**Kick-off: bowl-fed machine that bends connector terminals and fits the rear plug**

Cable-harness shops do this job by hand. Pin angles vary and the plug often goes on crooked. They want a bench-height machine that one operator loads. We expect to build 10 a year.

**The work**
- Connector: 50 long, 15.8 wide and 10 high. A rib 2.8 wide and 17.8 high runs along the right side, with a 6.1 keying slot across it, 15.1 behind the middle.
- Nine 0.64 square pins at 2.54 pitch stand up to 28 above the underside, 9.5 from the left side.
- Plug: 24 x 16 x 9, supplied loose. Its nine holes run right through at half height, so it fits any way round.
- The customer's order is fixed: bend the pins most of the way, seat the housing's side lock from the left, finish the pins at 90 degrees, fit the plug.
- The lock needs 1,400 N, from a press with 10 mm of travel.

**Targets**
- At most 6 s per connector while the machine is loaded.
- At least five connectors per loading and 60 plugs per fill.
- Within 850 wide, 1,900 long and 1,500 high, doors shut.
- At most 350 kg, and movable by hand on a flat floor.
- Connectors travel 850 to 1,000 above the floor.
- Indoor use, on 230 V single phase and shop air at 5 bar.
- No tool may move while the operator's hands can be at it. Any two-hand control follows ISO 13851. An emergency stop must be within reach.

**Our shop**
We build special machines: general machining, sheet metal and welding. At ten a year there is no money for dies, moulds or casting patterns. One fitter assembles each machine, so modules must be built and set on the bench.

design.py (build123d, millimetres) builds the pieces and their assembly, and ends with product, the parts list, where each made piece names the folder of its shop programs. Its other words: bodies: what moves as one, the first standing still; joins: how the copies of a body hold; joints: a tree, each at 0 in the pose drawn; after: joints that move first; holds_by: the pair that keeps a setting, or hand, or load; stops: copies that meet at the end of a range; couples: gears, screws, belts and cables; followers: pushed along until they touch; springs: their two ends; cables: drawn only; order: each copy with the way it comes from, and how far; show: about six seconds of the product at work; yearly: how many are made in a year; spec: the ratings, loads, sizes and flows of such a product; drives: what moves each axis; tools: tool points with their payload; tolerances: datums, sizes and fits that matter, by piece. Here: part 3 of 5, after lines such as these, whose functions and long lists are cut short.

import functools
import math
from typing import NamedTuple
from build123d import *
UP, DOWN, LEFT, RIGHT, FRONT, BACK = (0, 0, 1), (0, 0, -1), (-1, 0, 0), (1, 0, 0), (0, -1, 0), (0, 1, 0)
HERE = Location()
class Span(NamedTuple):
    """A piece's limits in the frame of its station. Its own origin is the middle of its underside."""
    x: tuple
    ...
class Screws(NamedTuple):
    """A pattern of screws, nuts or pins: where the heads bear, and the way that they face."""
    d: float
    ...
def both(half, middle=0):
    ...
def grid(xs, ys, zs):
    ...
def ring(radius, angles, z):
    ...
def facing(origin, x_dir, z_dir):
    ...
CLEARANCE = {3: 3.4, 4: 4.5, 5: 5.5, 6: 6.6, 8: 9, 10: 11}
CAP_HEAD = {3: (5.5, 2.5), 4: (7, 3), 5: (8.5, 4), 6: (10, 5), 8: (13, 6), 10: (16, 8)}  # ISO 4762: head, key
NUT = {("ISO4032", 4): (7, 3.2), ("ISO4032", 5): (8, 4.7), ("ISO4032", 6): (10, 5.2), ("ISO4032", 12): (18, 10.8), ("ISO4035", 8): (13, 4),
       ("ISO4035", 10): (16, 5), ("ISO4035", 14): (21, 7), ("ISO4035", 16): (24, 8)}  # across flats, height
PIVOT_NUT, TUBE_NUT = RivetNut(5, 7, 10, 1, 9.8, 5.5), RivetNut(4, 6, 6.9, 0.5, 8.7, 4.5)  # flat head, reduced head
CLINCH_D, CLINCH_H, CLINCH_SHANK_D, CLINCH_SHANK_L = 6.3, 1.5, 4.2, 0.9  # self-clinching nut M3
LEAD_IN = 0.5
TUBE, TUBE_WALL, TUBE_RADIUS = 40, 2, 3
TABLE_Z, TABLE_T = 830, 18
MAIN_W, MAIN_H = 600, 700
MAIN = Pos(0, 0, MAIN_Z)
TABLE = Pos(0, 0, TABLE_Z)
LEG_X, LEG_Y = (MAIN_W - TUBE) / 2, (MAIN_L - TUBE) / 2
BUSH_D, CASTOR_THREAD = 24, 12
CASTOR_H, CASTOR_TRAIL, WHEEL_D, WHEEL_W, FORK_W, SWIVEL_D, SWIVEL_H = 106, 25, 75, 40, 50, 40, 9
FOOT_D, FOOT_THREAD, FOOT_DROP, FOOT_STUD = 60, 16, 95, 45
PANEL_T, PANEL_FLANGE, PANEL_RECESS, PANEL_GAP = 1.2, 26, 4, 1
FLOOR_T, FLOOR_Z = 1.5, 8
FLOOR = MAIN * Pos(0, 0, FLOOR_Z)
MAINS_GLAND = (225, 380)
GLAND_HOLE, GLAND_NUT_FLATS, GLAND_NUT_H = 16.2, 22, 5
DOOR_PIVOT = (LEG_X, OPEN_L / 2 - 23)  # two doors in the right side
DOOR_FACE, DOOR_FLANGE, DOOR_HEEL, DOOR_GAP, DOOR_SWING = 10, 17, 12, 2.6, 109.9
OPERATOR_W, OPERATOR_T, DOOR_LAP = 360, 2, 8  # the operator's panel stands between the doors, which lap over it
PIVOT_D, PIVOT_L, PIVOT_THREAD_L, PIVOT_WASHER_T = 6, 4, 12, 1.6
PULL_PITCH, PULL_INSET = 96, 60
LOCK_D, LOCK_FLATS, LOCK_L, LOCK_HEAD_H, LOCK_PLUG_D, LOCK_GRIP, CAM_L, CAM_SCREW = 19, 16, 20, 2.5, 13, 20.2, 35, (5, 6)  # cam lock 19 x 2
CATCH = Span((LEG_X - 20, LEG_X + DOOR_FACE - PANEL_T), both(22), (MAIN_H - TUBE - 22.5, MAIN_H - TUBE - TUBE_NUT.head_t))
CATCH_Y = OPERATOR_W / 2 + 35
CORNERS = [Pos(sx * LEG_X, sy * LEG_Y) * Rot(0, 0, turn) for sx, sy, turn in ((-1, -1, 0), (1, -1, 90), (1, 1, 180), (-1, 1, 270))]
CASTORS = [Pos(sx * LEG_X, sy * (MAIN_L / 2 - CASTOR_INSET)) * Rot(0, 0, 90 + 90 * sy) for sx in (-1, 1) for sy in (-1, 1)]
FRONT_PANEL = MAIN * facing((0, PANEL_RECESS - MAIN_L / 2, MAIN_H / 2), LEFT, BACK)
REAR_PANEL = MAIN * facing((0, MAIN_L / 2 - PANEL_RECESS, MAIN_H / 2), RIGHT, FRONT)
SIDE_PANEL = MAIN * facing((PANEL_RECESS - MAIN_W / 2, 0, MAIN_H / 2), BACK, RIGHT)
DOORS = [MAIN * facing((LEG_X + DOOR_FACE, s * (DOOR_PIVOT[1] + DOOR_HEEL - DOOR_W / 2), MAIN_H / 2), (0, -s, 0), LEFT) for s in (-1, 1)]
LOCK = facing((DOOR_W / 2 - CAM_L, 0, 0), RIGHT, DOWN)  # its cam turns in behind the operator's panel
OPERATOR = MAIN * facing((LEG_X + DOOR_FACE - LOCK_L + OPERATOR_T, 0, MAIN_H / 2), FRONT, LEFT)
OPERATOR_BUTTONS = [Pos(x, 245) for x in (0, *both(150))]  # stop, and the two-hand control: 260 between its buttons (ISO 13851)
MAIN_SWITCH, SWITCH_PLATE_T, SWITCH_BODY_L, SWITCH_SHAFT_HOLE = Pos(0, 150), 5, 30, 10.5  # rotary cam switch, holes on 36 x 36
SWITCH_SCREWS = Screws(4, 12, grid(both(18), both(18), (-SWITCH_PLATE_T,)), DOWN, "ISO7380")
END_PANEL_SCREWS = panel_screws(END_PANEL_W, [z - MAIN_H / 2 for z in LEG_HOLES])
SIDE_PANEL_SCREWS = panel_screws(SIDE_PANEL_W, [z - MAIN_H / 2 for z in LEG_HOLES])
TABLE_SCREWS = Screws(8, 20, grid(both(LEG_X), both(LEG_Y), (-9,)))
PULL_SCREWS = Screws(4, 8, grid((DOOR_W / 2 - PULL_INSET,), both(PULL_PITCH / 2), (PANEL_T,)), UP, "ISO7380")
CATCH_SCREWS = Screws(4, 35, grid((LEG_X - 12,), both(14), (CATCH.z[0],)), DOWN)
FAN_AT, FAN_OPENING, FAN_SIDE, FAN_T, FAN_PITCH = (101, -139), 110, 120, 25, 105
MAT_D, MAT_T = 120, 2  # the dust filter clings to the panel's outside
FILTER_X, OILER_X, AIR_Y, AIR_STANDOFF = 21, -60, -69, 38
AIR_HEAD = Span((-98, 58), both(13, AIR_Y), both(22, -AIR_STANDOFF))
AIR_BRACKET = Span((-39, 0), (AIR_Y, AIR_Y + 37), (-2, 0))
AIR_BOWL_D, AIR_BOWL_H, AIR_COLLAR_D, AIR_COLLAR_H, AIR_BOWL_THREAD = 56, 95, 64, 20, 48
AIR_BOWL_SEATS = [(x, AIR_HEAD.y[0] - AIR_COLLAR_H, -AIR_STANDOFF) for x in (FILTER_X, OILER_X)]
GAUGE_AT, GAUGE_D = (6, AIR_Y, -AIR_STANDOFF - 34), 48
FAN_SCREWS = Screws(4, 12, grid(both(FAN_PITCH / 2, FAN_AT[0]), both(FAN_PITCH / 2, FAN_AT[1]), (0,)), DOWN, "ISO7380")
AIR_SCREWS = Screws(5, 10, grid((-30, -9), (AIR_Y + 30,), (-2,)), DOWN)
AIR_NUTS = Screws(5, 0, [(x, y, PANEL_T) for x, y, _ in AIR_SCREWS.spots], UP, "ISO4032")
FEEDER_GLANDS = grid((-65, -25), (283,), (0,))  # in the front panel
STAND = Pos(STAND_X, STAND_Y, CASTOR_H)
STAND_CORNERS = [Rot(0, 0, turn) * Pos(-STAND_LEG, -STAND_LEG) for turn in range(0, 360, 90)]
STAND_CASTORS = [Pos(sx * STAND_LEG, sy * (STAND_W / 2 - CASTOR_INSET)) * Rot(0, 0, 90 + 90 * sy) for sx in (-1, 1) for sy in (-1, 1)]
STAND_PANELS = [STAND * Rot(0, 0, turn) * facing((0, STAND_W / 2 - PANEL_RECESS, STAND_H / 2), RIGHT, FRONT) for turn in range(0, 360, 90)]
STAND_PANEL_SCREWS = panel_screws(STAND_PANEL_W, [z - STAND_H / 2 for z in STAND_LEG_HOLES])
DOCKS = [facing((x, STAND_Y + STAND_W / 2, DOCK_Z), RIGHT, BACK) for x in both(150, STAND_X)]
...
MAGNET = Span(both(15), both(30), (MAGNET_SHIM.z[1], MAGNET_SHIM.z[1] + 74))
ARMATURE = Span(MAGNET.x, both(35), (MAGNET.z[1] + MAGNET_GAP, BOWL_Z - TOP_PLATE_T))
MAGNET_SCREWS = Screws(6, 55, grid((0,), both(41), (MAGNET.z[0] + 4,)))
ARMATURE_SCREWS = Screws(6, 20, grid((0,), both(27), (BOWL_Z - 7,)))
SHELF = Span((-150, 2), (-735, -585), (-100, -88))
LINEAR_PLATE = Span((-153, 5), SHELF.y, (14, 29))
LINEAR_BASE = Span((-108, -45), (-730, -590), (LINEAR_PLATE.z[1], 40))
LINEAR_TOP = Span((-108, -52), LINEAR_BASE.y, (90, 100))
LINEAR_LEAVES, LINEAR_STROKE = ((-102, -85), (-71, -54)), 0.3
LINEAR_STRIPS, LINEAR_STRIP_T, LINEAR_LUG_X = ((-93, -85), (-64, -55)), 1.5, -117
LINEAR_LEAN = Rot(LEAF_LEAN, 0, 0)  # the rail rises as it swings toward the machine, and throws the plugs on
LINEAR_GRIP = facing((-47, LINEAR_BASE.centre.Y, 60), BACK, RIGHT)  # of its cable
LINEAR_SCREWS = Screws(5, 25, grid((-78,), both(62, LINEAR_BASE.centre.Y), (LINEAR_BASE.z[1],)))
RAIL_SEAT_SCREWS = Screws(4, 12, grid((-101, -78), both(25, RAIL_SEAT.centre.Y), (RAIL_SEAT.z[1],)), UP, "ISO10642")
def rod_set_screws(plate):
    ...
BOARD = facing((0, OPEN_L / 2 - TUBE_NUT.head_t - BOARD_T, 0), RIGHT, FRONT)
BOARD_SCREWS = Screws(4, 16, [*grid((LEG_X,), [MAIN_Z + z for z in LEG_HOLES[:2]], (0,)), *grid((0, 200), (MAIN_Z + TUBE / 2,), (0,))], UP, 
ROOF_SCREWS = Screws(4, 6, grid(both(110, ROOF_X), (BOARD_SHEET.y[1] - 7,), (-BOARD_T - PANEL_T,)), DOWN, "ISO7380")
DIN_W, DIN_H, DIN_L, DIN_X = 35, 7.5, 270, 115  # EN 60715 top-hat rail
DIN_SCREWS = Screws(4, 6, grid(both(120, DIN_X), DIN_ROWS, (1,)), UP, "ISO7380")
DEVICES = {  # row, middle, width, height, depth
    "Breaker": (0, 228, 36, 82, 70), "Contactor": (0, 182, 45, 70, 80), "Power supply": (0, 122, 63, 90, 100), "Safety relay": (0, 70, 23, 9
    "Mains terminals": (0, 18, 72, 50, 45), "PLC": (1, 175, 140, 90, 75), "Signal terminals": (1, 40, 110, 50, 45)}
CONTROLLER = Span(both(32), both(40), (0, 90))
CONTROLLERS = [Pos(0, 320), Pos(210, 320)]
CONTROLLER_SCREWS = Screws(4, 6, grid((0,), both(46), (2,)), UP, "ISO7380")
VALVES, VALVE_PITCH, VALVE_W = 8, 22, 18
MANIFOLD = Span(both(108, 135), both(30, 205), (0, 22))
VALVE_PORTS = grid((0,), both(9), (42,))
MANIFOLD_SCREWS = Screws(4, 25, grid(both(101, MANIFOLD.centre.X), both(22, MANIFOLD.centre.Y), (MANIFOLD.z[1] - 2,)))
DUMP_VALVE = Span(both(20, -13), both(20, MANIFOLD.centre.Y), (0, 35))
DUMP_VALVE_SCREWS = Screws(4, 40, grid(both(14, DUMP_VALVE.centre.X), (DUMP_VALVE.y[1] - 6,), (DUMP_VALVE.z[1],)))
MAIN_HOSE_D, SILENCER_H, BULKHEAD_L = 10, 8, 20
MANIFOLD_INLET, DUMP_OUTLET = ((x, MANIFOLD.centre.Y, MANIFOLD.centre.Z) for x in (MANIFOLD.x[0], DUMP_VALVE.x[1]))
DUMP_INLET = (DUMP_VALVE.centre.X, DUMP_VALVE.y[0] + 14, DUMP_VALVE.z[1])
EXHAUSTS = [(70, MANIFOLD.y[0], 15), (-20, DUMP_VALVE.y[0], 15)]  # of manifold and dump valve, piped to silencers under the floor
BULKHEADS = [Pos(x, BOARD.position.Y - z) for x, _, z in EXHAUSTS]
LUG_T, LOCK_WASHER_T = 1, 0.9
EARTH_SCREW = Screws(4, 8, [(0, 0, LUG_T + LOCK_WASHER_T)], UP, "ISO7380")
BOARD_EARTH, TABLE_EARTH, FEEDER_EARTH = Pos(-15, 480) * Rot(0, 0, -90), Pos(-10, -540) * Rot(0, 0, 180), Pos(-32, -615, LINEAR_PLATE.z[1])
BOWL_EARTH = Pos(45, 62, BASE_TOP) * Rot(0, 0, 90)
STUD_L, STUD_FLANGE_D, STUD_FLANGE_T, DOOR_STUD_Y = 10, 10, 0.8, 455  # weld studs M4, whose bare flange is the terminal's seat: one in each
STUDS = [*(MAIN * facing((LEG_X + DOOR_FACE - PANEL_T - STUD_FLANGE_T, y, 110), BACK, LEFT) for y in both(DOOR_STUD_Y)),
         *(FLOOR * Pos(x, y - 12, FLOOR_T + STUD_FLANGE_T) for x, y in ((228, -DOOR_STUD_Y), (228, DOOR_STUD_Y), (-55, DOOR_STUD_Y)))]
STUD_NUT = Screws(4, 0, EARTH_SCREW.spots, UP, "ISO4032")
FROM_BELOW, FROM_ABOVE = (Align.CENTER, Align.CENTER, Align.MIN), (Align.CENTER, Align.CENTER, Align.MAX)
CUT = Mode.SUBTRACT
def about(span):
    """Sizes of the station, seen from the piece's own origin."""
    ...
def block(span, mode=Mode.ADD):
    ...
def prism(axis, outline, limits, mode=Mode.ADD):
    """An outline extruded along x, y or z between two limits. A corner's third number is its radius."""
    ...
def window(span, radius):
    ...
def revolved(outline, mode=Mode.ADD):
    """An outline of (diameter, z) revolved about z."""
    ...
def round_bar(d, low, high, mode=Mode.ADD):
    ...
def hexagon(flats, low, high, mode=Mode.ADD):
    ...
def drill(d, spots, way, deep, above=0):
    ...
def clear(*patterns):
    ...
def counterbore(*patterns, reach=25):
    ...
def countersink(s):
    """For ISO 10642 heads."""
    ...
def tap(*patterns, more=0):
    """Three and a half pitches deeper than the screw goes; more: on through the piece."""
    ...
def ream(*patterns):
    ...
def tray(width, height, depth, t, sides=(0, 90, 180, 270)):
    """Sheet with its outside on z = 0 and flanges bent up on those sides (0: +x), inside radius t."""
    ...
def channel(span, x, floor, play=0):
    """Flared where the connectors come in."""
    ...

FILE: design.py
def make_inlet_track():
    (_, y, z), head = FOLLOWER_SCREW.spots[0], CAP_HEAD[FOLLOWER_SCREW.d][0] / 2
    (low, high), front, back = both(head + 0.15, z), y - head, y + FOLLOWER_TRAVEL + head
    with BuildPart() as track, about(INLET_TRACK):
        block(INLET_TRACK)
        channel(INLET_TRACK, INLET_X, INLET_Z)
        block(TAPE_GROOVE, CUT)
        prism("x", [(front, low, head), (back, low, head), (back, high, head), (front, high, head)], (INLET_X, INLET_TRACK.x[1]), CUT)  # its ends stop the follower
        counterbore(INLET_TRACK_SCREWS.at(*BRACKETS))
        tap(INLET_COVER_SCREWS, TAPE_SCREW.at(TAPE), more=1)
        ream(INLET_TRACK_PIN.at(*BRACKETS))
    return track.part


def make_inlet_cover():
    with BuildPart() as cover, about(INLET_COVER):
        block(INLET_COVER)
        block(KEY_LIP)
        countersink(INLET_COVER_SCREWS)
        with Locations(SENSORS[1]):
            window(SIGHT, 2)
            drill(SENSOR_SCREWS.d, SENSOR_SCREWS.spots, UP, SENSOR_SCREWS.spots[0][2] - INLET_COVER.z[0])
    return cover.part


def make_follower():
    (x0, x1), (y0, y1), (z0, z1) = FOLLOWER
    (nose_x, nose_y), (tab_x, tab_l) = FOLLOWER_NOSE, FOLLOWER_TAB
    with BuildPart() as follower, about(FOLLOWER):
        prism("z", [(nose_x, y0), (x1, y0), (x1, y1 - tab_l, 3.2), (tab_x, y1 - tab_l, 3), (tab_x, y1, 3), (x0, y1), (x0, nose_y), (nose_x, nose_y, 3.2)], (z0, z1))  # the sensor looks past its nose
        block(Span((x1, tab_x), (y0, y1), (z0, INLET_TRACK.z[1] + LANE_PLAY)), CUT)  # the finger's tab lies over the wall
        block(Span((x0, KEY_LIP.x[1] + LANE_PLAY), (y0, y1), (z0 + CONNECTOR_H, z1)), CUT)
        with Locations(TAPE):
            window(COIL_POCKET, 2.1)
        tap(FOLLOWER_SCREW)
    return follower.part


def make_inlet_bracket():
    with BuildPart() as bracket, about(BRACKET):
        prism("y", BRACKET_OUTLINE, BRACKET.y)
        with Locations((0, 0, BRACKET.z[0])):
            block(BRACKET_GROOVE, CUT)
        tap(BRACKET_SCREWS, INLET_TRACK_SCREWS)
        ream(BRACKET_PINS, INLET_TRACK_PIN)
    return bracket.part


def make_bracket_foot():
    with BuildPart() as foot, about(BRACKET_FOOT):
        block(BRACKET_FOOT)
        block(BRACKET_GROOVE, CUT)
        clear(BRACKET_SCREWS)
        ream(BRACKET_PINS)
    return foot.part


# ---- Press ----
def make_press_cheek():
    with BuildPart() as cheek, about(CHEEK):
        prism("y", CHEEK_OUTLINE, CHEEK.y)
        clear(PRESS_PLATE_SCREWS[0].at(CHEEKS[0].inverse()))
        tap(CHEEK_SCREWS)
    return cheek.part


def make_press_plate():
    with BuildPart() as plate, about(PRESS_PLATE):
        block(PRESS_PLATE)
        drill(COMPACT_ROD + 2, [COMPACT.position], LEFT, PRESS_PLATE.size[0])
        tap(COMPACT_SCREWS.at(COMPACT), *PRESS_PLATE_SCREWS)
    return plate.part


def make_press_riser():
    with BuildPart() as riser, about(PRESS_RISER):
        block(PRESS_RISER)
        tap(PRESS_RISER_SCREWS, PRESS_RAIL_SCREWS)
        ream(PRESS_RISER_PINS)
    return riser.part


def make_ram_coupling():
    head, end = KNOB_L + KNOB_NECK_L, KNOB_L + KNOB_NECK_L + KNOB_HEAD_L
    with BuildPart() as knob:
        revolved([(0, 0), (KNOB_D - 1, 0), (KNOB_D, LEAD_IN), (KNOB_D, KNOB_L), (KNOB_NECK_D, KNOB_L), (KNOB_NECK_D, head), (KNOB_HEAD_D, head),
                  (KNOB_HEAD_D, end - LEAD_IN), (KNOB_HEAD_D - 1, end), (0, end)])
        drill(COMPACT_THREAD, [(0, 0, 0)], DOWN, KNOB_BORE_L)
    return knob.part


def make_ram():
    lip, neck, head = RAM.x[0] + KNOB_NECK_L - END_PLAY, KNOB_NECK_D / 2 + FLOAT, KNOB_HEAD_D / 2 + 4
    slot = [(RAM.x[0], neck), (lip, neck), (lip, head, 3.2), (lip + KNOB_HEAD_L + 1, head, 3.2)]
    with BuildPart() as ram, about(RAM):
        block(RAM)
        block(RAM_SEAT, CUT)
        block(Span(PUNCH.x, RAM.y, (PUNCH.z[0], RAM.z[1])), CUT)  # the step takes the punch's thrust
        prism("z", [*((x, -y, *radius) for x, y, *radius in slot), *slot[::-1]], RAM.z, CUT)
        counterbore(RAM_SCREWS)
        tap(PUNCH_SCREWS, more=5)
    return ram.part


def make_punch():
    (x0, x1), y, (z0, z1) = PUNCH
    with BuildPart() as punch, about(PUNCH):
        prism("y", [(x0, z0), (x1, z0), (x1, z1 - PUNCH_BEVEL[1]), (x1 - PUNCH_BEVEL[0], z1), (x0, z1)], y)
        counterbore(PUNCH_SCREWS)
    return punch.part


# ---- Plug module ----
def make_plug_base():
    with BuildPart() as base, about(PLUG_BASE):
        block(PLUG_BASE)
        window(HOSE_WELL, 6)
        for x, y, _ in PLUG_BASE_SCREWS.spots:
            window(Span(both(CLEARANCE[6] / 2, x), both(PLUG_BASE_SLOT / 2, y), PLUG_BASE.z), 3.2)
        tap(DECK_SCREWS.at(*POSTS), LUG_SCREWS, JUNCTION_SCREWS, AMPLIFIER_SCREWS, more=10)
    return base.part


def make_deck_post():
    with BuildPart() as post, about(POST):
        block(POST)
        clear(DECK_SCREWS)
    return post.part


def make_deck():
    with BuildPart() as deck, about(DECK):
        block(DECK)
        window(HOSE_WELL, 6)
        counterbore(DECK_SCREWS.at(*POSTS))
        tap(SEAT_SCREWS.at(*SEATS), LANE_PLATE_SCREWS, TRANSFER_SEAT_SCREWS, more=10)
        tap(PLUG_RAIL_SCREWS.at(*PLUG_RAILS))
        ream(LANE_PLATE_PINS)
    return deck.part


def make_cylinder_seat():
    with BuildPart() as seat, about(SEAT):
        block(SEAT)
        clear(SEAT_SCREWS)
    return seat.part


def slider(tip, nose):
    """nose: the bar's outline from its tip to its rear side."""
    (x0, x1), (y0, y1), (z0, z1) = SLIDER
    prism("z", [(SLIDER_HEAD_X, y0), (tip - TIP_CORNER, y0), (tip, y0 + TIP_CORNER), *nose, (x1, nose[-1][1], 3.5), (x1, y1), (x0, y1), (x0, SLIDER_FOOT_Y),
                (SLIDER_HEAD_X, SLIDER_FOOT_Y, 3.5)], (z0, z1))
    block(Span((x1, PRONG.x[1]), (y0, y1), (z0, LANE_Z + LANE_PLAY)), CUT)  # the bar runs over the lane's floor
    drill(8, [JOINT.position], LEFT, JOINT_STUD + 4.5)
    counterbore(SLIDER_SCREWS)


def make_plug_shuttle():
    with BuildPart() as shuttle, about(SLIDER):
        slider(SHUTTLE_TIP, [(SHUTTLE_TIP, -SLIDER.y[0])])
    return shuttle.part


def make_plug_inserter():
    (tip, end), (near, far), (_, top) = PRONG
    (point_l, point_w), (relief_l, relief_w) = PRONG_POINT, PRONG_RELIEF
    with BuildPart() as inserter, about(SLIDER):
        slider(tip, [(tip, near - relief_w), (tip - relief_l, near - relief_w, 2.2), (tip - relief_l, near, 2.2), (end - point_l, near), (end, near + point_w),
                     (end, far - point_w), (end - point_l, far)])
        block(Span((tip - INSERT_NOSE_L, end), SLIDER.y, (top, SLIDER.z[1])), CUT)  # passes under the guide's roof and the long cover
    return inserter.part


def make_plug_guide():
    (x0, x1), (_, y1), (z0, _) = PLUG_GUIDE
    roof = z0 + PLUG_H + LANE_PLAY
    with BuildPart() as guide, about(PLUG_GUIDE):
        block(PLUG_GUIDE)
        prism("y", [(x0, z0), (x1, z0), (x1, roof), (x0 + 3, roof), (x0, roof + 1)], (GUIDE_WALL_Y, y1), CUT)
        clear(PLUG_GUIDE_SCREWS)
        ream(PLUG_GUIDE_PINS)
    return guide.part


def make_lane_plate():
    (x0, x1), (y0, _), (_, top) = LANE_PLATE
    lanes, (wall, fence), (front, mouth) = (LANE_Z, top), both(LANE_HALF_W, TRANSFER_X), both(LANE_HALF_L, PLUG_Y)
    with BuildPart() as plate, about(LANE_PLATE):
        prism("z", LANE_PLATE_OUTLINE, LANE_PLATE.z)
        block(Span((x0, fence), both(LANE_HALF_L, PLUG_Y), lanes), CUT)
        prism("z", [(LANE_MOUTH_X - FLARE_L, front - 2 * FLARE_W), (LANE_MOUTH_X + FLARE_L, front), (LANE_MOUTH_X - FLARE_L, front)], lanes, CUT)  # flared where the plugs come in
        block(Span(both(LANE_HALF_W, TRANSFER_X), (y0, INSERT_Y), lanes), CUT)
        prism("z", [(wall - FLARE_W, mouth), (wall, mouth), (wall, mouth + FLARE_L)], lanes, CUT)
        block(Span((x0, x1), (INSERT_Y - LANE_HALF_L, INSERT_Y + PRONG.y[1] + LANE_PLAY), lanes), CUT)
        block(Span((fence + FENCE_T, x1), (y0, INSERT_Y), lanes), CUT)
        block(Span((fence, x1), (y0, INSERT_Y), (FENCE_Z, top)), CUT)
        drill(4, [FIBRE.position], BACK, 12)
        counterbore(LANE_PLATE_SCREWS)
        tap(PLUG_GUIDE_SCREWS)
        ream(LANE_PLATE_PINS, PLUG_GUIDE_PINS)
    return plate.part


def make_transfer_finger():
    fence = TRANSFER_X + LANE_HALF_W
    with BuildPart() as finger, about(FINGER):
        block(FINGER)
        block(Span((fence - 0.5, fence + FENCE_T + 0.7), FINGER.y, (LANE_Z, FENCE_Z + 0.5)), CUT)  # rides on the fence, which keeps it from turning
        drill(FINGER_NUT.d, FINGER_NUT.spots, FRONT, 16.5)
    return finger.part


def make_transfer_seat():
    with BuildPart() as seat, about(TRANSFER_SEAT):
        block(TRANSFER_SEAT)
        counterbore(TRANSFER_SEAT_SCREWS)
        tap(TRANSFER_CYLINDER_SCREWS)
    return seat.part


def make_adjuster_block():
    with BuildPart() as adjuster, about(ADJUSTER):
        block(ADJUSTER)
        counterbore(ADJUSTER_SCREWS)
        clear(PULL_BOLT)
        tap(PUSH_BOLT)
    return adjuster.part


def make_adjuster_lug():
    with BuildPart() as lug, about(LUG):
        block(LUG)
        counterbore(LUG_SCREWS)
        tap(PULL_BOLT)
    return lug.part


# ---- Control post and box ----
def make_post():
    with BuildPart() as post:
        with BuildSketch():
            Circle(POST_D / 2)
            Circle(POST_D / 2 - POST_WALL, mode=CUT)
        extrude(amount=POST_H - 2 * FLANGE_FLOOR)
    return post.part


def make_post_flange():
    socket = POST_D + POST_PLAY
    with BuildPart() as flange:
        revolved([(FLANGE_BORE, 0), (FLANGE_D - 1, 0), (FLANGE_D, LEAD_IN), (FLANGE_D, FLANGE_T - LEAD_IN), (FLANGE_D - 1, FLANGE_T), (FLANGE_NECK_D, FLANGE_T),
                  (FLANGE_NECK_D, FLANGE_H - LEAD_IN), (FLANGE_NECK_D - 1, FLANGE_H), (socket + 1, FLANGE_H), (socket, FLANGE_H - LEAD_IN),
                  (socket, FLANGE_FLOOR), (FLANGE_BORE, FLANGE_FLOOR)])
        counterbore(FLANGE_SCREWS)
        tap(*POST_SET_SCREWS)
    return flange.part


def make_control_box():
    flange = BOX.inverse() * FLANGES[1]
    with BuildPart() as box:
        tray(BOX_L, BOX_H, BOX_DEPTH, BOX_T)
        drill(FLANGE_BORE, [flange.position], FRONT, BOX_T)
        clear(FLANGE_SCREWS.at(flange))
        for screws in BOX_SCREWS:
            countersink(screws)
    return box.part


def make_box_panel():
    with BuildPart() as panel:
        tray(BOX_L - 2 * BOX_T - 0.6, BOX_H - 2 * BOX_T, BOX_FLANGE, BOX_T)
        block(Span(both(BOX_NOTCH / 2), (-BOX_H / 2, 3.5 * BOX_T - BOX_H / 2), (0, BOX_FLANGE)), CUT)  # passes the flange's nuts
        with Locations(SCREEN_AT):
            window(Span(both(SCREEN_CUT[0] / 2), both(SCREEN_CUT[1] / 2), (0, BOX_T)), 1)
        drill(BUTTON_HOLE, [button.position for button in BUTTONS], DOWN, BOX_T)
        for screws in BOX_SCREWS:
            screws = screws.at(BOX_PANEL.inverse() * BOX)
            drill(CLINCH_SHANK_D, screws.spots, screws.way, screws.length)
    return panel.part


# ---- Bought parts ----
@functools.cache
def make_fastener(kind, d, length):
    with BuildPart() as part:
        if (kind, d) in NUT:
            flats, height = NUT[kind, d]
            edge = flats * 0.062
            hexagon(flats, 0, height)
            revolved([(d, 0), (flats, 0), (flats * 1.16, edge), (flats * 1.16, height - edge), (flats, height), (d, height)], Mode.INTERSECT)
        elif kind == "CLINCH":
            revolved([(d, -CLINCH_SHANK_L), (CLINCH_SHANK_D, -CLINCH_SHANK_L), (CLINCH_SHANK_D, 0), (CLINCH_D, 0), (CLINCH_D, CLINCH_H), (d, CLINCH_H)])
        elif kind == "ISO2338":
            round_bar(d, 0, length)
            chamfer(part.edges().filter_by(GeomType.CIRCLE), d / 10)
        else:
            tip = min(0.12 * d, 0.6)
            head, top, key = {"ISO4762": lambda: ([(d, 0), (CAP_HEAD[d][0], 0), (CAP_HEAD[d][0], 0.9 * d), (0.9 * CAP_HEAD[d][0], d)], d, CAP_HEAD[d][1]),
                              "ISO7380": lambda: ([(d, 0), (1.9 * d, 0), (1.9 * d, 0.1 * d), (1.5 * d, 0.38 * d), (0.9 * d, 0.55 * d)], 0.55 * d, 0.625 * d),
                              "ISO10642": lambda: ([(d, -0.62 * d), (2.24 * d, 0)], 0, 0.625 * d),
                              "ISO4026": lambda: ([(d, 0)], 0, d / 2)}[kind]()
            revolved([(0, -length), (d - 2 * tip, -length), (d, tip - length), *head, (0, top)])
            hexagon(key, top - 0.45 * d, top, CUT)
    return part.part


def make_cylinder_body(c):
    side, cap, tail = HEAD_SIDE[c.bore], CAP_D[c.bore], -c.length
    with BuildPart() as body:
        Box(side, side, HEAD_L, align=FROM_ABOVE)
        round_bar(BARREL_D[c.bore], tail + CAP_L, -HEAD_L)
        revolved([(0, tail), (cap - 2, tail), (cap, tail + 1), (cap, tail + CAP_L - 1), (cap - 2, tail + CAP_L), (0, tail + CAP_L)])
        round_bar(c.bore, 0, 3)
        with Locations(Rot(0, 0, 90 - 90 * c.side)):
            block(Span((cap / 2 - CAP_FLAT, cap), both(cap), (tail, tail + CAP_L)), CUT)
        round_bar(c.bore, tail + CAP_L, -HEAD_L, CUT)
        round_bar(ROD_D[c.bore] + 0.1, -HEAD_L, 3, CUT)
        drill(PORT_D, ports(c), (c.side, 0, 0), 6)
        screws = mount_screws(c.bore, side)
        clear(screws)
        drill(CAP_HEAD[screws.d][0] + 0.5, screws.spots, screws.way, 0, side)
    return body.part


def make_cylinder_rod(c):
    with BuildPart() as rod:
        round_bar(c.bore - 0.1, CAP_L - c.length, -HEAD_L - c.stroke)
        round_bar(ROD_D[c.bore], -HEAD_L - c.stroke, ROD_END - ROD_THREAD_L[c.bore])
        round_bar(ROD_THREAD[c.bore], 0, ROD_END)
        chamfer(rod.edges().group_by(Axis.Z)[-1], 0.75)
    return rod.part


def make_compact_body():
    half = COMPACT_SIDE / 2
    with BuildPart() as body:
        with BuildSketch():
            RectangleRounded(COMPACT_SIDE, COMPACT_SIDE, 4)
            Polygon((-20, half), (20, half), (14, half + 8), (-14, half + 8), align=None)
            with Locations(*grid(both(half), (-20, -8, 8, 20), (0,))):
                Rectangle(6, 4, mode=CUT)  # switch grooves
            with Locations((0, half + 3)):
                Circle(2.5, mode=CUT)
        extrude(amount=-COMPACT_L)
        round_bar(COMPACT_BORE, 12 - COMPACT_L, -12, CUT)
        round_bar(COMPACT_ROD + 0.1, -12, 0, CUT)
        round_bar(COMPACT_TAIL_ROD + 0.1, -COMPACT_L, -12, CUT)
        drill(PORT_D, grid((0,), (-half,), COMPACT_PORTS), FRONT, 6)
        counterbore(COMPACT_SCREWS)
    return body.part


def make_compact_rod():
    collar = -COMPACT_L - PRESS_STROKE
    with BuildPart() as rod:
        round_bar(COMPACT_BORE - 0.1, 12 - COMPACT_L, -12 - PRESS_STROKE)
        round_bar(COMPACT_ROD, -25, COMPACT_ROD_THREAD[0])
        round_bar(COMPACT_THREAD, *COMPACT_ROD_THREAD)
        round_bar(COMPACT_TAIL_ROD, collar - 44, -25)
        round_bar(42, collar - 26, collar)  # stroke adjuster and its lock nuts
        hexagon(27, collar - 35, collar - 26)
        hexagon(24, collar - 43, collar - 35)
    return rod.part


def make_throttle():
    with BuildPart() as throttle:
        round_bar(PORT_D, -5, 0)
        hexagon(12, 0, 4)
        round_bar(13, 4, 18)
        round_bar(8, 18, 26)
        with Locations(facing((0, 0, THROTTLE_Z), BACK, RIGHT)):
            round_bar(11, 0, THROTTLE_REACH)
            round_bar(HOSE_D + 0.1, 8, THROTTLE_REACH, CUT)
    return throttle.part


def make_reed_switch(bore):
    barrel = BARREL_D[bore]
    with BuildPart() as switch:
        round_bar(barrel + 0.8, -3, 3)  # spring clip
        block(Span((-barrel, -barrel / 7), both(barrel), both(3)), CUT)
        block(Span((0, barrel / 2 + SWITCH_H), both(4), both(SWITCH_L / 2)))
        round_bar(barrel, -SWITCH_L, SWITCH_L, CUT)
    return switch.part


def make_floating_joint():
    with BuildPart() as joint:
        hexagon(13, -JOINT_L, -32)
        revolved([(0, -32), (JOINT_D - 2, -32), (JOINT_D, -31), (JOINT_D, -22), (JOINT_D - 4, -22), (JOINT_D - 4, -19), (JOINT_D, -19), (JOINT_D, -12), (16, -8), (0, -8)])
        round_bar(9, -8, -4)
        hexagon(12, -4, 0)
        round_bar(8, 0, JOINT_STUD)
        drill(8, [(0, 0, -JOINT_L)], DOWN, 12)
    return joint.part

def make_absorber_body():
    with BuildPart() as body:
        round_bar(ABSORBER_D, -ABSORBER_L, 0)
        chamfer(body.edges().filter_by(GeomType.CIRCLE), 0.9)
        for low, high in ((5, 6), (13, 15)):  # grooves at the adjusting knob
            revolved([(ABSORBER_D - 2, low - ABSORBER_L), (ABSORBER_D, low - ABSORBER_L), (ABSORBER_D, high - ABSORBER_L), (ABSORBER_D - 2, high - ABSORBER_L)], CUT)
        round_bar(PLUNGER_D + 0.1, -2, 0, CUT)
        round_bar(10, -8 - ABSORBER_STROKE, -2, CUT)
    return body.part


def make_absorber_plunger():
    with BuildPart() as plunger:
        round_bar(9.9, -8, -2)
        round_bar(PLUNGER_D, -2, ABSORBER_STROKE)
    return plunger.part


def make_brake_body():
    with BuildPart() as body:
        round_bar(BRAKE_D, -BRAKE_L, 0)
        chamfer(body.edges().filter_by(GeomType.CIRCLE), 0.4)
        revolved([(0, 0), (BRAKE_BALL_D - 0.08, 0), (BRAKE_BALL_D - 0.08, -0.18), (BRAKE_BALL_D + 0.1, -0.18), (BRAKE_BALL_D + 0.1, -7.4), (0, -7.4)], CUT)  # a rolled lip keeps the ball
        block(Span(both(BRAKE_D), both(0.4), (-BRAKE_L, 0.9 - BRAKE_L)), CUT)
    return body.part


def make_brake_ball():
    with BuildPart() as ball, Locations((0, 0, BRAKE_STROKE - BRAKE_BALL_D / 2)):
        Sphere(BRAKE_BALL_D / 2)
    return ball.part


def make_follower_spring():
    with BuildPart() as spring:
        block(Span(both(TAPE_W / 2), (-5, COIL_Y + 0.5), (0, TAPE_T)))
        with Locations(facing((0, COIL_Y, COIL_D / 2 + TAPE_T / 2), BACK, RIGHT)):
            round_bar(COIL_D, *both(TAPE_W / 2))
            round_bar(COIL_BORE, *both(TAPE_W / 2), CUT)
        clear(TAPE_SCREW)
    return spring.part


def rail_section(g, length, play, mode):
    w, waist, h = g.rail_w / 2 + play, 0.38 * g.rail_w + play, g.rail_h
    right = [(w, 0), (w, 0.45 * h), (waist, 0.58 * h), (waist, 0.68 * h), (w, 0.8 * h), (w, h + play)]
    prism("x", right + [(-y, z) for y, z in right[::-1]], both(length / 2), mode)


def make_profile_rail(g, length):
    with BuildPart() as rail:
        rail_section(g, length, 0, Mode.ADD)
        counterbore(g.rail_screws(length, 12))
    return rail.part


def make_carriage(g):
    with BuildPart() as carriage:
        block(Span(both(g.steel / 2), both(g.width / 2), (g.gap, g.height)))
        block(Span(both(g.length / 2), both(g.width / 2 - 0.5), (g.gap, g.height - 0.7)))  # end caps and wipers
        if g == SIZE_20:
            with Locations(facing((g.length / 2, 0, g.height - 7.5), BACK, RIGHT)):  # grease nipple
                hexagon(7, 0, 3)
                round_bar(5, 3, 6)
        rail_section(g, g.length, 0.1, CUT)
        drill(g.screw, grid(both(g.holes[0] / 2), both(g.holes[1] / 2), (g.height,)), UP, g.deep)
    return carriage.part


def bearing_ring(inside, outside):
    round_bar(outside, *both(BEARING_W / 2))
    round_bar(inside, *both(BEARING_W / 2), CUT)
    chamfer(edges().filter_by(GeomType.CIRCLE), 1)


def make_bearing_outer():
    with BuildPart() as outer:
        bearing_ring(BEARING_D - 14, BEARING_D)
        Torus((BEARING_BORE + BEARING_D) / 4, BALL_D / 2 + 0.05, mode=CUT)
    return outer.part


def make_bearing_inner():
    with BuildPart() as inner:
        bearing_ring(BEARING_BORE, BEARING_BORE + 14)
        with PolarLocations((BEARING_BORE + BEARING_D) / 4, BALLS):
            Sphere(BALL_D / 2, rotation=(0, 90, 0))
        inside, outside = both(3, (BEARING_BORE + BEARING_D) / 2)
        revolved([(inside, -1), (outside, -1), (outside, 1), (inside, 1)])  # cage
    return inner.part


def make_castor_swivel():
    with BuildPart() as swivel:
        revolved([(0, -SWIVEL_H), (SWIVEL_D - 10, -SWIVEL_H), (SWIVEL_D, -4), (SWIVEL_D, 0), (CASTOR_THREAD, 0), (CASTOR_THREAD, 25), (0, 25)])
    return swivel.part


def make_castor_fork():
    axle, half = WHEEL_D / 2 - CASTOR_H, FORK_W / 2
    with BuildPart() as fork_:
        prism("x", [(-24, -SWIVEL_H), (30, -SWIVEL_H), (CASTOR_TRAIL + 13, axle - 12, 8), (CASTOR_TRAIL - 9, axle - 12, 8), (-24, -SWIVEL_H - 14)], both(half))
        chamfer(fork_.edges().filter_by(Axis.Y).group_by(Axis.Z)[-1], 2.5)
        block(Span(both(half - 4), both(60), (-CASTOR_H, -SWIVEL_H - 5)), CUT)
        with Locations(facing((0, CASTOR_TRAIL, axle), BACK, RIGHT)):
            round_bar(10, *both(half + 0.5))
    return fork_.part


def make_castor_wheel():
    with BuildPart() as wheel, Locations(facing((0, CASTOR_TRAIL, WHEEL_D / 2 - CASTOR_H), BACK, RIGHT)):
        round_bar(WHEEL_D, *both(WHEEL_W / 2))
        fillet(wheel.edges().filter_by(GeomType.CIRCLE), 10)
        round_bar(10, *both(WHEEL_W / 2), CUT)
    return wheel.part


def make_levelling_foot():
    low = -FOOT_DROP
    with BuildPart() as foot:
        revolved([(0, low), (FOOT_D, low), (FOOT_D, low + 15), (36, low + 24), (FOOT_THREAD, low + 24), (FOOT_THREAD, FOOT_STUD), (0, FOOT_STUD)])
        hexagon(24, low + 24, low + 34)
    return foot.part


def make_rubber_mount():
    with BuildPart() as mount:
        round_bar(MOUNT_D, 0, MOUNT_H)
        round_bar(MOUNT_THREAD, MOUNT_H, MOUNT_H + MOUNT_STUD)
        round_bar(MOUNT_THREAD, 0, 15, CUT)
    return mount.part


def make_magnet():
    with BuildPart() as magnet, about(MAGNET):
        block(MAGNET)
        block(Span(MAGNET_STAND.x, MAGNET_STAND.y, (MAGNET.z[0], MAGNET.z[0] + 4)))
        prism("z", [(sx * 27, sy * 21, 8) for sx, sy in ((-1, -1), (1, -1), (1, 1), (-1, 1))], (MAGNET.z[0] + 22, MAGNET.z[1] - 6))  # coil
        clear(MAGNET_SCREWS)
    return magnet.part


def make_armature():
    with BuildPart() as armature, about(ARMATURE):
        block(ARMATURE)
        tap(ARMATURE_SCREWS, more=10)
    return armature.part


def linear_leaves(play, mode):
    with Locations(*[Pos(0, y, LINEAR_TOP.centre.Z) * LINEAR_LEAN for y in both(48, LINEAR_BASE.centre.Y)]):
        for x0, x1 in LINEAR_LEAVES:
            block(Span((x0 - play / 3, x1 + play / 3), both(1 + play), (-59, 0)), mode)


def linear_bar(span):
    """With its side lug, and the strips on its ends."""
    block(span)
    block(Span((LINEAR_LUG_X, span.x[0]), both(20, span.centre.Y), (span.z[0] + 2, span.z[1])))
    for x in LINEAR_STRIPS:
        block(Span(x, both(span.size[1] / 2 + LINEAR_STRIP_T, span.centre.Y), span.z))


def make_linear_base():
    with BuildPart() as base, about(LINEAR_BASE):
        linear_bar(LINEAR_BASE)
        linear_leaves(0, Mode.ADD)
        block(Span((-71, LINEAR_GRIP.position.X), both(25, LINEAR_BASE.centre.Y), (LINEAR_BASE.z[1], 80)))  # magnet
        with Locations(LINEAR_GRIP):
            hexagon(15, 0, 12)
            round_bar(6.2, 0, 12, CUT)
        clear(LINEAR_SCREWS)
    return base.part


def make_linear_top():
    with BuildPart() as top, about(LINEAR_TOP):
        linear_bar(LINEAR_TOP._replace(y=both(54, LINEAR_TOP.centre.Y)))
        linear_leaves(LINEAR_STROKE, CUT)
        drill(RAIL_SEAT_SCREWS.d, RAIL_SEAT_SCREWS.spots, UP, 15)
    return top.part


def make_air_heads():
    with BuildPart() as heads:
        block(AIR_HEAD)
        chamfer(heads.edges(), 2)
        block(AIR_BRACKET)
        block(Span((-32, -7), AIR_HEAD.y, (-20, 0)))
        for x, top in ((FILTER_X, [(46, 13), (46, 24), (38, 24), (38, 35), (29, 35), (29, 58), (25, 61), (0, 61)]), (OILER_X, [(36, 13), (36, 23), (14, 23), (14, 32), (8, 36), (0, 36)])):
            with Locations(facing((x, AIR_Y, -AIR_STANDOFF), RIGHT, BACK)):
                revolved([(0, -13 - AIR_COLLAR_H), (AIR_COLLAR_D, -13 - AIR_COLLAR_H), (AIR_COLLAR_D, -13), (AIR_BOWL_D, -13), (AIR_BOWL_D, 13), *top])
        with Locations(facing((FILTER_X, AIR_Y, -AIR_STANDOFF), RIGHT, BACK)):
            drill(3, ring(15, range(0, 360, 45), 61), UP, 23)  # flutes of the knob and its lock ring
            drill(4, ring(19.5, range(15, 360, 30), 35), UP, 8)
        with Locations(facing((OILER_X + 13, AIR_Y, -AIR_STANDOFF - 23), RIGHT, BACK)):  # filler plug
            round_bar(16, -13, 13)
            hexagon(12, 13, 20)
        for x in both(AIR_HEAD.size[0] / 2 - 3, AIR_HEAD.centre.X):  # port flanges
            block(Span(both(3, x), both(14.5, AIR_Y), both(16, -AIR_STANDOFF)))
        drill(7, [(AIR_HEAD.centre.X - 3, AIR_Y, AIR_HEAD.z[0])], DOWN, 2)  # the joiner's screw
        with Locations(GAUGE_AT[:2]):
            round_bar(16, GAUGE_AT[2], -AIR_STANDOFF)
        drill(PORT_D, [GAUGE_AT], DOWN, 9)
        drill(AIR_BOWL_THREAD, AIR_BOWL_SEATS, FRONT, 13)
        for x, way in zip(AIR_HEAD.x, (LEFT, RIGHT)):
            drill(MAIN_HOSE_D + 0.1, [(x, AIR_Y, -AIR_STANDOFF)], way, 10)  # G3/8 ports with push-in fittings
        for x, y, _ in AIR_SCREWS.spots:
            window(Span(both(6, x), both(CLEARANCE[AIR_SCREWS.d] / 2, y), AIR_BRACKET.z), 2.7)
    return heads.part


def make_air_bowl(drain):
    with BuildPart() as bowl:
        Cylinder(AIR_BOWL_D / 2, AIR_BOWL_H, align=FROM_ABOVE)
        fillet(bowl.edges().group_by(Axis.Z)[0], 6)
        with Locations(*[Rot(0, 0, a) for a in (*both(36, 90), *both(36, 270))]):
            for end, band in ((-8, -42), (-82, -48)):  # sight slots in the guard, crossed by a band
                prism("x", [(-3, band), (3, band), (3, end, 2.9), (-3, end, 2.9)], (AIR_BOWL_D / 2 - 2, AIR_BOWL_D), CUT)
        drill(20, [(0, AIR_BOWL_D / 2, -21)], BACK, 2.5, 1)
        prism("y", [(-5.5, 0), (-5.5, -27, 5.4), (5.5, -27, 5.4), (5.5, 0)], (0, AIR_BOWL_D / 2 + 3))  # latch, in its thumb recess
        round_bar(AIR_BOWL_THREAD, 0, 10)
        if drain:
            round_bar(15, -AIR_BOWL_H - 15, -AIR_BOWL_H)
    return bowl.part


def make_gauge():
    with BuildPart() as gauge:
        revolved([(0, -7), (PORT_D, -7), (PORT_D, 0), (GAUGE_D, 0), (GAUGE_D, 20), (GAUGE_D - 5, 20), (GAUGE_D - 5, 17), (0, 17)])
        with Locations(Rot(0, 0, 210)):
            block(Span((-17, 4), both(0.8), (17, 18)))
        with Locations(*[Rot(0, 0, a) for a in range(135, 406, 27)]):
            block(Span((15, 18), both(0.3), (16.7, 17)), CUT)  # scale
    return gauge.part


def make_fan():
    with BuildPart() as fan:
        with BuildSketch():
            RectangleRounded(FAN_SIDE, FAN_SIDE, 6)
            Circle(FAN_SIDE / 2 - 2.5, mode=CUT)
            Circle(21)
            with PolarLocations(39, 7):
                Rectangle(42, 3)
            with GridLocations(FAN_PITCH, FAN_PITCH, 2, 2):
                Circle(FAN_SCREWS.d / 2, mode=CUT)
        extrude(amount=FAN_T)
    return fan.part


def make_filter_screen():
    with BuildPart() as screen:
        round_bar(MAT_D, -MAT_T, 0)
    return screen.part


def make_silencer():
    with BuildPart() as silencer:
        round_bar(18, -SILENCER_H, -4)
        hexagon(19, -4, 0)
        round_bar(16, 0, BULKHEAD_L)
        round_bar(MAIN_HOSE_D + 0.1, -4, BULKHEAD_L, CUT)
    return silencer.part


def make_gland():
    with BuildPart() as gland:
        round_bar(16, -8, 0)
        hexagon(19, 0, 3.5)
        revolved([(0, 3.5), (15.2, 3.5), (15.2, 5.5), (21.2, 5.5), (21.2, 19), (15.2, 25), (0, 25)])
        Hole(4.2)
    return gland.part


def make_gland_nut():
    with BuildPart() as nut:
        hexagon(GLAND_NUT_FLATS, 0, GLAND_NUT_H)
        Hole(8)
    return nut.part


def make_shoulder_screw(shoulder):
    with BuildPart() as screw:
        revolved([(0, -PIVOT_THREAD_L), (5, -PIVOT_THREAD_L), (5, 0), (PIVOT_D, 0), (PIVOT_D, shoulder), (10, shoulder), (10, shoulder + 4.5), (0, shoulder + 4.5)])
        hexagon(3, shoulder + 2, shoulder + 4.5, CUT)
    return screw.part


def make_washer(d, t):
    with BuildPart() as washer:
        round_bar(d, 0, t)
        Hole(3.2)
    return washer.part


def make_weld_stud():
    with BuildPart() as stud:
        round_bar(STUD_FLANGE_D, -STUD_FLANGE_T, 0)
        round_bar(STUD_NUT.d, 0, STUD_L)
    return stud.part


def make_lock_barrel():
    with BuildPart() as barrel:
        round_bar(LOCK_D, -LOCK_L, 0)
        block(Span(both(LOCK_D), both(LOCK_FLATS / 2), (-LOCK_L, 0)), Mode.INTERSECT)
        round_bar(23, 0, LOCK_HEAD_H)
        chamfer(barrel.edges().group_by(Axis.Z)[-1], 1)
        Hole(LOCK_PLUG_D / 2 + 0.05)
    return barrel.part


def make_lock_plug():
    with BuildPart() as plug:
        round_bar(LOCK_PLUG_D, -LOCK_GRIP, LOCK_HEAD_H)
        block(Span(both(1.15), both(3.9), (LOCK_HEAD_H - 15, LOCK_HEAD_H)), CUT)  # keyway
        drill(CAM_SCREW[0], [(0, 0, -LOCK_GRIP)], DOWN, CAM_SCREW[1] + 1)
    return plug.part


def make_lock_cam():
    with BuildPart() as cam, Locations((0, 0, -LOCK_GRIP)):
        prism("z", [(-8, -8, 7), (CAM_L, -8, 3), (CAM_L, 8, 3), (-8, 8, 7)], (-2, 0))
        hexagon(8, -5.5, -2)
        round_bar(CAM_SCREW[0], 0, CAM_SCREW[1])
    return cam.part


def make_lock_nut():
    with BuildPart() as nut:
        hexagon(22, -PANEL_T - 3, -PANEL_T)
        round_bar(LOCK_D, -LOCK_L, 0, CUT)
    return nut.part


def make_rivet_nut(n):
    neck, step = n.d + 0.7, n.threaded - n.deep
    with BuildPart() as nut:
        revolved([(neck, n.head_t), (n.head_d, n.head_t), (n.head_d, 0), (n.hole, 0), (n.hole, -n.deep), (n.d, -n.deep), (n.d, step), (neck, step)])
    return nut.part


def make_grommet(hole, bore, t):
    with BuildPart() as grommet:
        round_bar(hole + 4, 0, 2)
        round_bar(hole + 4, -t - 2, -t)
        fillet(grommet.edges().filter_by(GeomType.CIRCLE), 0.8)
        round_bar(hole, -t, 0)
        Hole(bore / 2)
    return grommet.part


def make_table_grommet():
    with BuildPart() as sleeve:
        revolved([(DROP_BORE, 1), (DROP_D + 3, 1), (DROP_D + 3, 0), (DROP_D, 0), (DROP_D, 1 - TABLE_T), (DROP_D - 1, -TABLE_T), (DROP_BORE, -TABLE_T)])
    return sleeve.part


def make_door_pull():
    with BuildPart() as pull:
        prism("y", [(-5, 0), (5, 0), (5, -6), (14, -6), (14, -9, 1), (-5, -9, 3)], both(PULL_PITCH / 2 + 10))
        drill(4, grid((0,), both(PULL_PITCH / 2), (0,)), UP, 7.5)
    return pull.part


def make_door_catch():
    with BuildPart() as catch, about(CATCH):
        block(CATCH)
        block(Span((LEG_X + DOOR_FACE - DOOR_FLANGE - 1, CATCH.x[1]), CATCH.y, (CATCH.z[1] - 6, CATCH.z[1])), CUT)
        clear(CATCH_SCREWS)
    return catch.part


def housing(span, screws):
    """A small unit in a plain case, with sunk screws."""
    with BuildPart() as unit, about(span):
        block(span)
        chamfer(unit.edges().group_by(Axis.Z)[-1], 0.8)
        counterbore(screws)
    return unit.part


def make_fibre_head():
    with BuildPart() as head:
        round_bar(4, -9, 0)
        hexagon(7, 0, 3)
        round_bar(3, 3, 8)
    return head.part


def make_din_rail():
    right = [(12.5, 1), (12.5, DIN_H), (DIN_W / 2, DIN_H), (DIN_W / 2, DIN_H - 1), (13.5, DIN_H - 1), (13.5, 0)]
    with BuildPart() as rail:
        prism("x", right + [(-y, z) for y, z in right[::-1]], both(DIN_L / 2))
        drill(CLEARANCE[4], grid(both(120), (0,), (1,)), UP, 1)
    return rail.part


def make_din_device(name):
    _, _, width, height, depth = DEVICES[name]
    with BuildPart() as device:
        block(Span(both(width / 2), both(height / 2), (3, depth - 15)))
        block(Span(both(width / 2), both(height / 2 - 14), (3, depth)))
        lip = DIN_W / 2
        block(Span(both(width / 2), both(lip), (0, DIN_H)), CUT)
        with Locations(HERE, Rot(0, 0, 180)):
            block(Span(both(width / 2), (lip - 1, lip + 3), (0, 22)), CUT)
            prism("x", [(lip, 22), (lip, DIN_H - 1), (lip - BARB, DIN_H - 1), (lip + 0.5, 3), (lip + 1.5, 3), (lip + 1.5, 22)], both(width / 2))  # latch
        count = int(width // 9)
        drill(4, grid([(k - (count - 1) / 2) * 8 for k in range(count)], both(height / 2 - 7), (depth - 15,)), UP, 4)  # terminals
    return device.part


def make_feeder_controller():
    with BuildPart() as controller:
        block(CONTROLLER)
        block(Span(CONTROLLER.x, both(52), (0, 2)))
        with Locations((0, 12)):
            round_bar(20, CONTROLLER.z[1], CONTROLLER.z[1] + 14)
        clear(CONTROLLER_SCREWS)
    return controller.part


def make_manifold():
    with BuildPart() as manifold, about(MANIFOLD):
        block(MANIFOLD)
        drill(MAIN_HOSE_D + 0.1, [MANIFOLD_INLET], LEFT, 10)
        drill(MAIN_HOSE_D + 0.1, EXHAUSTS[:1], FRONT, 10)
        counterbore(MANIFOLD_SCREWS)
    return manifold.part


def make_solenoid_valve():
    with BuildPart() as valve:
        block(Span(both(VALVE_W / 2), both(28), (0, 27)))
        block(Span(both(VALVE_W / 2 - 1), (28, 58), (2, 25)))  # coil
        with Locations(*[(x, y) for x, y, _ in VALVE_PORTS]):
            round_bar(12, 27, VALVE_PORTS[0][2])
        drill(HOSE_D + 0.1, VALVE_PORTS, UP, 12)
    return valve.part


def make_dump_valve():
    with BuildPart() as valve, about(DUMP_VALVE):
        block(DUMP_VALVE)
        with Locations(facing((DUMP_VALVE.centre.X, DUMP_VALVE.y[1], 18), RIGHT, BACK)):
            round_bar(26, 0, 32)  # coil
        drill(MAIN_HOSE_D + 0.1, [DUMP_INLET], UP, 10)
        drill(MAIN_HOSE_D + 0.1, [DUMP_OUTLET], RIGHT, 10)
        drill(MAIN_HOSE_D + 0.1, EXHAUSTS[1:], FRONT, 10)
        clear(DUMP_VALVE_SCREWS)
    return valve.part


def make_ring_terminal():
    with BuildPart() as terminal:
        round_bar(9, 0, LUG_T)
        block(Span(both(2.5), (0, 16), (0, LUG_T)))
        block(Span(both(2.5), (8, 16), (0, 5)))
        Hole(2.15)
    return terminal.part


def make_lock_washer():
    with BuildPart() as washer:
        round_bar(7.6, 0, LOCK_WASHER_T)
        Hole(2.1)
        block(Span((0, 4), both(0.15), (0, LOCK_WASHER_T)), CUT)
    return washer.part


def make_touch_panel():
    w, h = SCREEN_CUT
    with BuildPart() as panel:
        block(Span(both(w / 2 + 6), both(h / 2 + 6), (-6, 0)))
        block(Span(both(48), both(27), (-6, -5.5)), CUT)
        prism("z", [(sx * w / 2, sy * h / 2, 1) for sx, sy in ((-1, -1), (1, -1), (1, 1), (-1, 1))], (0, 30))
        with Locations(HERE, Rot(0, 0, 180)):
            block(Span((w / 2 - 3, w / 2), both(11), (0, 24)), CUT)
            prism("y", [(w / 2, 24), (w / 2, 7), (w / 2 + BARB, BOX_T), (w / 2 - 1.2, BOX_T), (w / 2 - 1.2, 24)], both(10))  # latch
    return panel.part


def make_button(outline):
    with BuildPart() as button:
        revolved([(0, 14), (BUTTON_D, 14), (BUTTON_D, 0), (29, 0), *outline])
    return button.part


def make_contact_block():
    with BuildPart() as contacts:
        Box(30, 36, 42, align=FROM_BELOW)
        round_bar(BUTTON_D, 0, 14, CUT)
    return contacts.part


def make_switch_handle():
    with BuildPart() as handle:
        Box(48, 48, SWITCH_PLATE_T, align=FROM_ABOVE)
        round_bar(29, -15, -SWITCH_PLATE_T)
        block(Span(both(17), both(4), (-25, -SWITCH_PLATE_T)))
        drill(5, [(11, 4, -20)], BACK, 8)  # for a padlock
        block(Span(both(2.5), both(2.5), (0, 12)))
        clear(SWITCH_SCREWS)
    return handle.part


def make_main_switch():
    with BuildPart() as switch:
        block(Span(both(21.5), both(21.5), (OPERATOR_T, OPERATOR_T + SWITCH_BODY_L)))
        block(Span(both(2.5), both(2.5), (0, 13)), CUT)
        tap(SWITCH_SCREWS)
    return switch.part


# ---- Where the copies stand ----
def on_table(*frames):
    return [TABLE * frame for frame in frames or (HERE,)]


SPINDLES = on_table(*(head * SPINDLE for head in HEADS))
HEAD_CLIPS = on_table(*(head * clip for head in HEADS for clip in CLIPS))
LEGS = [*(MAIN * corner for corner in CORNERS), *(STAND * corner for corner in STAND_CORNERS)]
BUSHES = [*(MAIN * castor for castor in CASTORS), *(STAND * castor for castor in STAND_CASTORS)]
SWIVELS = [Pos(0, 0, CASTOR_H - bush.position.Z) * bush for bush in BUSHES]
PIVOTS = [MAIN * Pos(DOOR_PIVOT[0], y, z) * Rot(flip, 0, 0) for y in both(DOOR_PIVOT[1]) for z, flip in ((TUBE, 0), (MAIN_H - TUBE, 180))]
PIVOT_SEATS = [pivot * Pos(0, 0, PIVOT_NUT.head_t) for pivot in PIVOTS]
EARTHS = [BOARD * BOARD_EARTH, TABLE * TABLE_EARTH, TABLE * FEEDER_EARTH, FEEDER * BOWL_EARTH]
CATCHES = [MAIN * Pos(0, y) for y in both(CATCH_Y)]
GLANDS = [*(FRONT_PANEL * facing(spot, RIGHT, DOWN) for spot in FEEDER_GLANDS), FLOOR * Pos(*MAINS_GLAND, FLOOR_T),
          FEEDER * facing((0, SHROUD_D / 2, MOUNT_H + BASE_T + SHROUD_HOLE_Z), RIGHT, BACK)]
SHROUD_GRIP = SHROUD_D / 2 - math.sqrt((SHROUD_D / 2 - SHROUD_T) ** 2 - GLAND_NUT_FLATS ** 2 / 3)  # the nut's corners bear in the curve
SILENCERS = [FLOOR * place for place in BULKHEADS]
GLAND_NUTS = [*(place * Pos(0, 0, -GLAND_NUT_H - grip) for place, grip in zip(GLANDS, (PANEL_T, PANEL_T, FLOOR_T, SHROUD_GRIP))), *(place * Pos(0, 0, FLOOR_T) for place in SILENCERS)]
LOCKS = [door * LOCK for door in DOORS]
BUTTON_SEATS = [*on_table(*(BOX_PANEL * button for button in BUTTONS)), *(OPERATOR * button for button in OPERATOR_BUTTONS)]
WIPER_SEAT = FEEDER * Pos(0, 0, BOWL_Z) * WIPER_AT
AIR_BOWLS = [REAR_PANEL * facing(seat, RIGHT, BACK) for seat in AIR_BOWL_SEATS]
LEAF_FRAMES = [FEEDER * pack * LEAN * place for pack in PACKS for place in LEAF_PLACES]
THROTTLES = {**{name: throttles(name) for name in CYLINDERS}, "Press": PRESS_THROTTLES}
FEEDER_ENDS = [FEEDER * end for end in PACK_ENDS]
SHELF_SCREWS, LINEAR_PLATE_SCREWS = rod_set_screws(SHELF), rod_set_screws(LINEAR_PLATE)

FASTENERS = {  # name: its patterns, and the frames that they stand in
    "Foot nut": (Screws(FOOT_THREAD, 0, [(0, 0, 0)], DOWN, "ISO4035"), LEGS),
    "End panel screw": (END_PANEL_SCREWS, [FRONT_PANEL, REAR_PANEL]),
    "Side panel screw": (SIDE_PANEL_SCREWS, [SIDE_PANEL]),
    "Stand panel screw": (STAND_PANEL_SCREWS, STAND_PANELS),
    "Pull screw": (PULL_SCREWS, DOORS),
    "Catch screw": (CATCH_SCREWS, CATCHES),
    "Fan screw": (FAN_SCREWS, [REAR_PANEL]),
    "Air unit screw": (AIR_SCREWS, [REAR_PANEL]),
    "Air unit nut": (AIR_NUTS, [REAR_PANEL]),
    "Board screw": (BOARD_SCREWS, [BOARD]),
    "DIN rail screw": (DIN_SCREWS, [BOARD]),
    "Controller screw": (CONTROLLER_SCREWS, [BOARD * place for place in CONTROLLERS]),
    "Manifold screw": (MANIFOLD_SCREWS, [BOARD]),
    "Dump valve screw": (DUMP_VALVE_SCREWS, [BOARD]),
    "Roof screw": (ROOF_SCREWS, [BOARD]),
    "Earth screw": (EARTH_SCREW, EARTHS),
    "Earth nut": (STUD_NUT, STUDS),
    "Switch screw": (SWITCH_SCREWS, [OPERATOR * MAIN_SWITCH]),
    "Dock screw": (DOCK_SCREW, DOCKS),
    "Table screw": (TABLE_SCREWS, on_table()),
    "Head base screw": (HEAD_BASE_SCREWS, on_table(*HEADS)),
    "Head base dowel": (HEAD_BASE_PINS, on_table(*HEADS)),
    "Head plate screw": (HEAD_PLATE_SCREWS, on_table(*HEADS)),
    "Head plate dowel": (HEAD_PLATE_PINS, on_table(*HEADS)),
    "Clip screw": (CLIP_SCREWS, HEAD_CLIPS),
    "Gear screw": (GEAR_SCREWS, SPINDLES),
    "Gear dowel": (GEAR_PINS, SPINDLES),
    "Holder screw": (HOLDER_SCREWS, SPINDLES),

    "Blade screw": (BLADE_SCREWS, SPINDLES),
    "Guide screw": (GUIDE_SCREWS, on_table(*HEADS)),
    "Drive bar screw": (DRIVE_BAR_SCREWS, on_table(*RACKS)),
    "Coupling nut": (SPOOL_NUT, on_table(*SPOOLS)),
    "Hung cylinder screw": (mount_screws(32, 45), on_table(*(CYLINDERS[name].frame for name in HUNG))),
    "Stop bracket screw": (STOP_SCREWS, on_table(*STOPS)),
    "Absorber nut": (ABSORBER_NUTS, on_table(*STOPS)),
    "Long guard screw": (LONG_GUARD_SCREWS, on_table(RACKS[0])),
    "Short guard screw": (SHORT_GUARD_SCREWS, on_table(*SHORT_GUARDS)),
    "Support screw": (SUPPORT_SCREWS, on_table(*SUPPORTS)),
    "Track screw": (TRACK_SCREWS, on_table(*SUPPORTS)),
    "Long cover screw": (LONG_COVER_SCREWS, on_table()),
    "Short cover screw": (SHORT_COVER_SCREWS, on_table()),
    "Support dowel": (SUPPORT_PINS, on_table(*SUPPORTS)),
    "Track dowel": (TRACK_PIN, on_table(*SUPPORTS[::3])),
    "Anvil screw": (ANVIL_SCREWS, on_table(*ANVILS)),
    "Sensor screw": (SENSOR_SCREWS, on_table(*SENSORS)),
    "Chute screw": (CHUTE_SCREWS, on_table(CHUTE)),
    "Push rail screw": (PUSH_RAIL_SCREWS, on_table()),
    "Push carriage screw": (PUSH_CARRIAGE_SCREWS, on_table()),
    "Arm screw": (ARM_SCREWS, on_table()),
    "Pusher screw": (PUSHER_SCREWS, on_table()),
    "Riser screw": (RISER_SCREWS, on_table(*RISERS)),
    "Bed screw": (BED_SCREWS, on_table(*RISERS)),
    "Gib screw": (GIB_SCREWS, on_table(*GIBS)),
    "Riser dowel": (RISER_PINS, on_table(*RISERS)),
    "Bed dowel": (BED_PIN, on_table(*RISERS)),
    "Link nut": (LINK_NUT, on_table()),
    "Cylinder stand screw": (STAND_BLOCK_SCREWS, on_table()),
    "Inlet cylinder screw": (INLET_CYLINDER_SCREWS, on_table()),
    "Bracket screw": (BRACKET_SCREWS, on_table(*BRACKETS)),
    "Inlet track screw": (INLET_TRACK_SCREWS, on_table(*BRACKETS)),
    "Bracket dowel": (BRACKET_PINS, on_table(*BRACKETS)),
    "Inlet track dowel": (INLET_TRACK_PIN, on_table(*BRACKETS)),
    "Inlet cover screw": (INLET_COVER_SCREWS, on_table()),
    "Follower screw": (FOLLOWER_SCREW, on_table()),
    "Tape screw": (TAPE_SCREW, on_table(TAPE)),
    "Cheek screw": (CHEEK_SCREWS, on_table(*(PRESS * cheek for cheek in CHEEKS))),
    "Press plate screw": (PRESS_PLATE_SCREWS, on_table(PRESS)),
    "Press cylinder screw": (COMPACT_SCREWS, on_table(PRESS * COMPACT)),
    "Press riser screw": (PRESS_RISER_SCREWS, on_table(PRESS)),
    "Press riser dowel": (PRESS_RISER_PINS, on_table(PRESS)),
    "Press rail screw": (PRESS_RAIL_SCREWS, on_table(PRESS)),
    "Ram screw": (RAM_SCREWS, on_table(PRESS)),
    "Ram nut": (RAM_NUT, on_table(PRESS)),
    "Punch screw": (PUNCH_SCREWS, on_table(PRESS)),
    "Plug base screw": (PLUG_BASE_SCREWS, on_table()),
    "Deck screw": (DECK_SCREWS, on_table(*POSTS)),
    "Seat screw": (SEAT_SCREWS, on_table(*SEATS)),
    "Plug rail screw": (PLUG_RAIL_SCREWS, on_table(*PLUG_RAILS)),
    "Slider screw": (SLIDER_SCREWS, on_table(*SLIDES)),
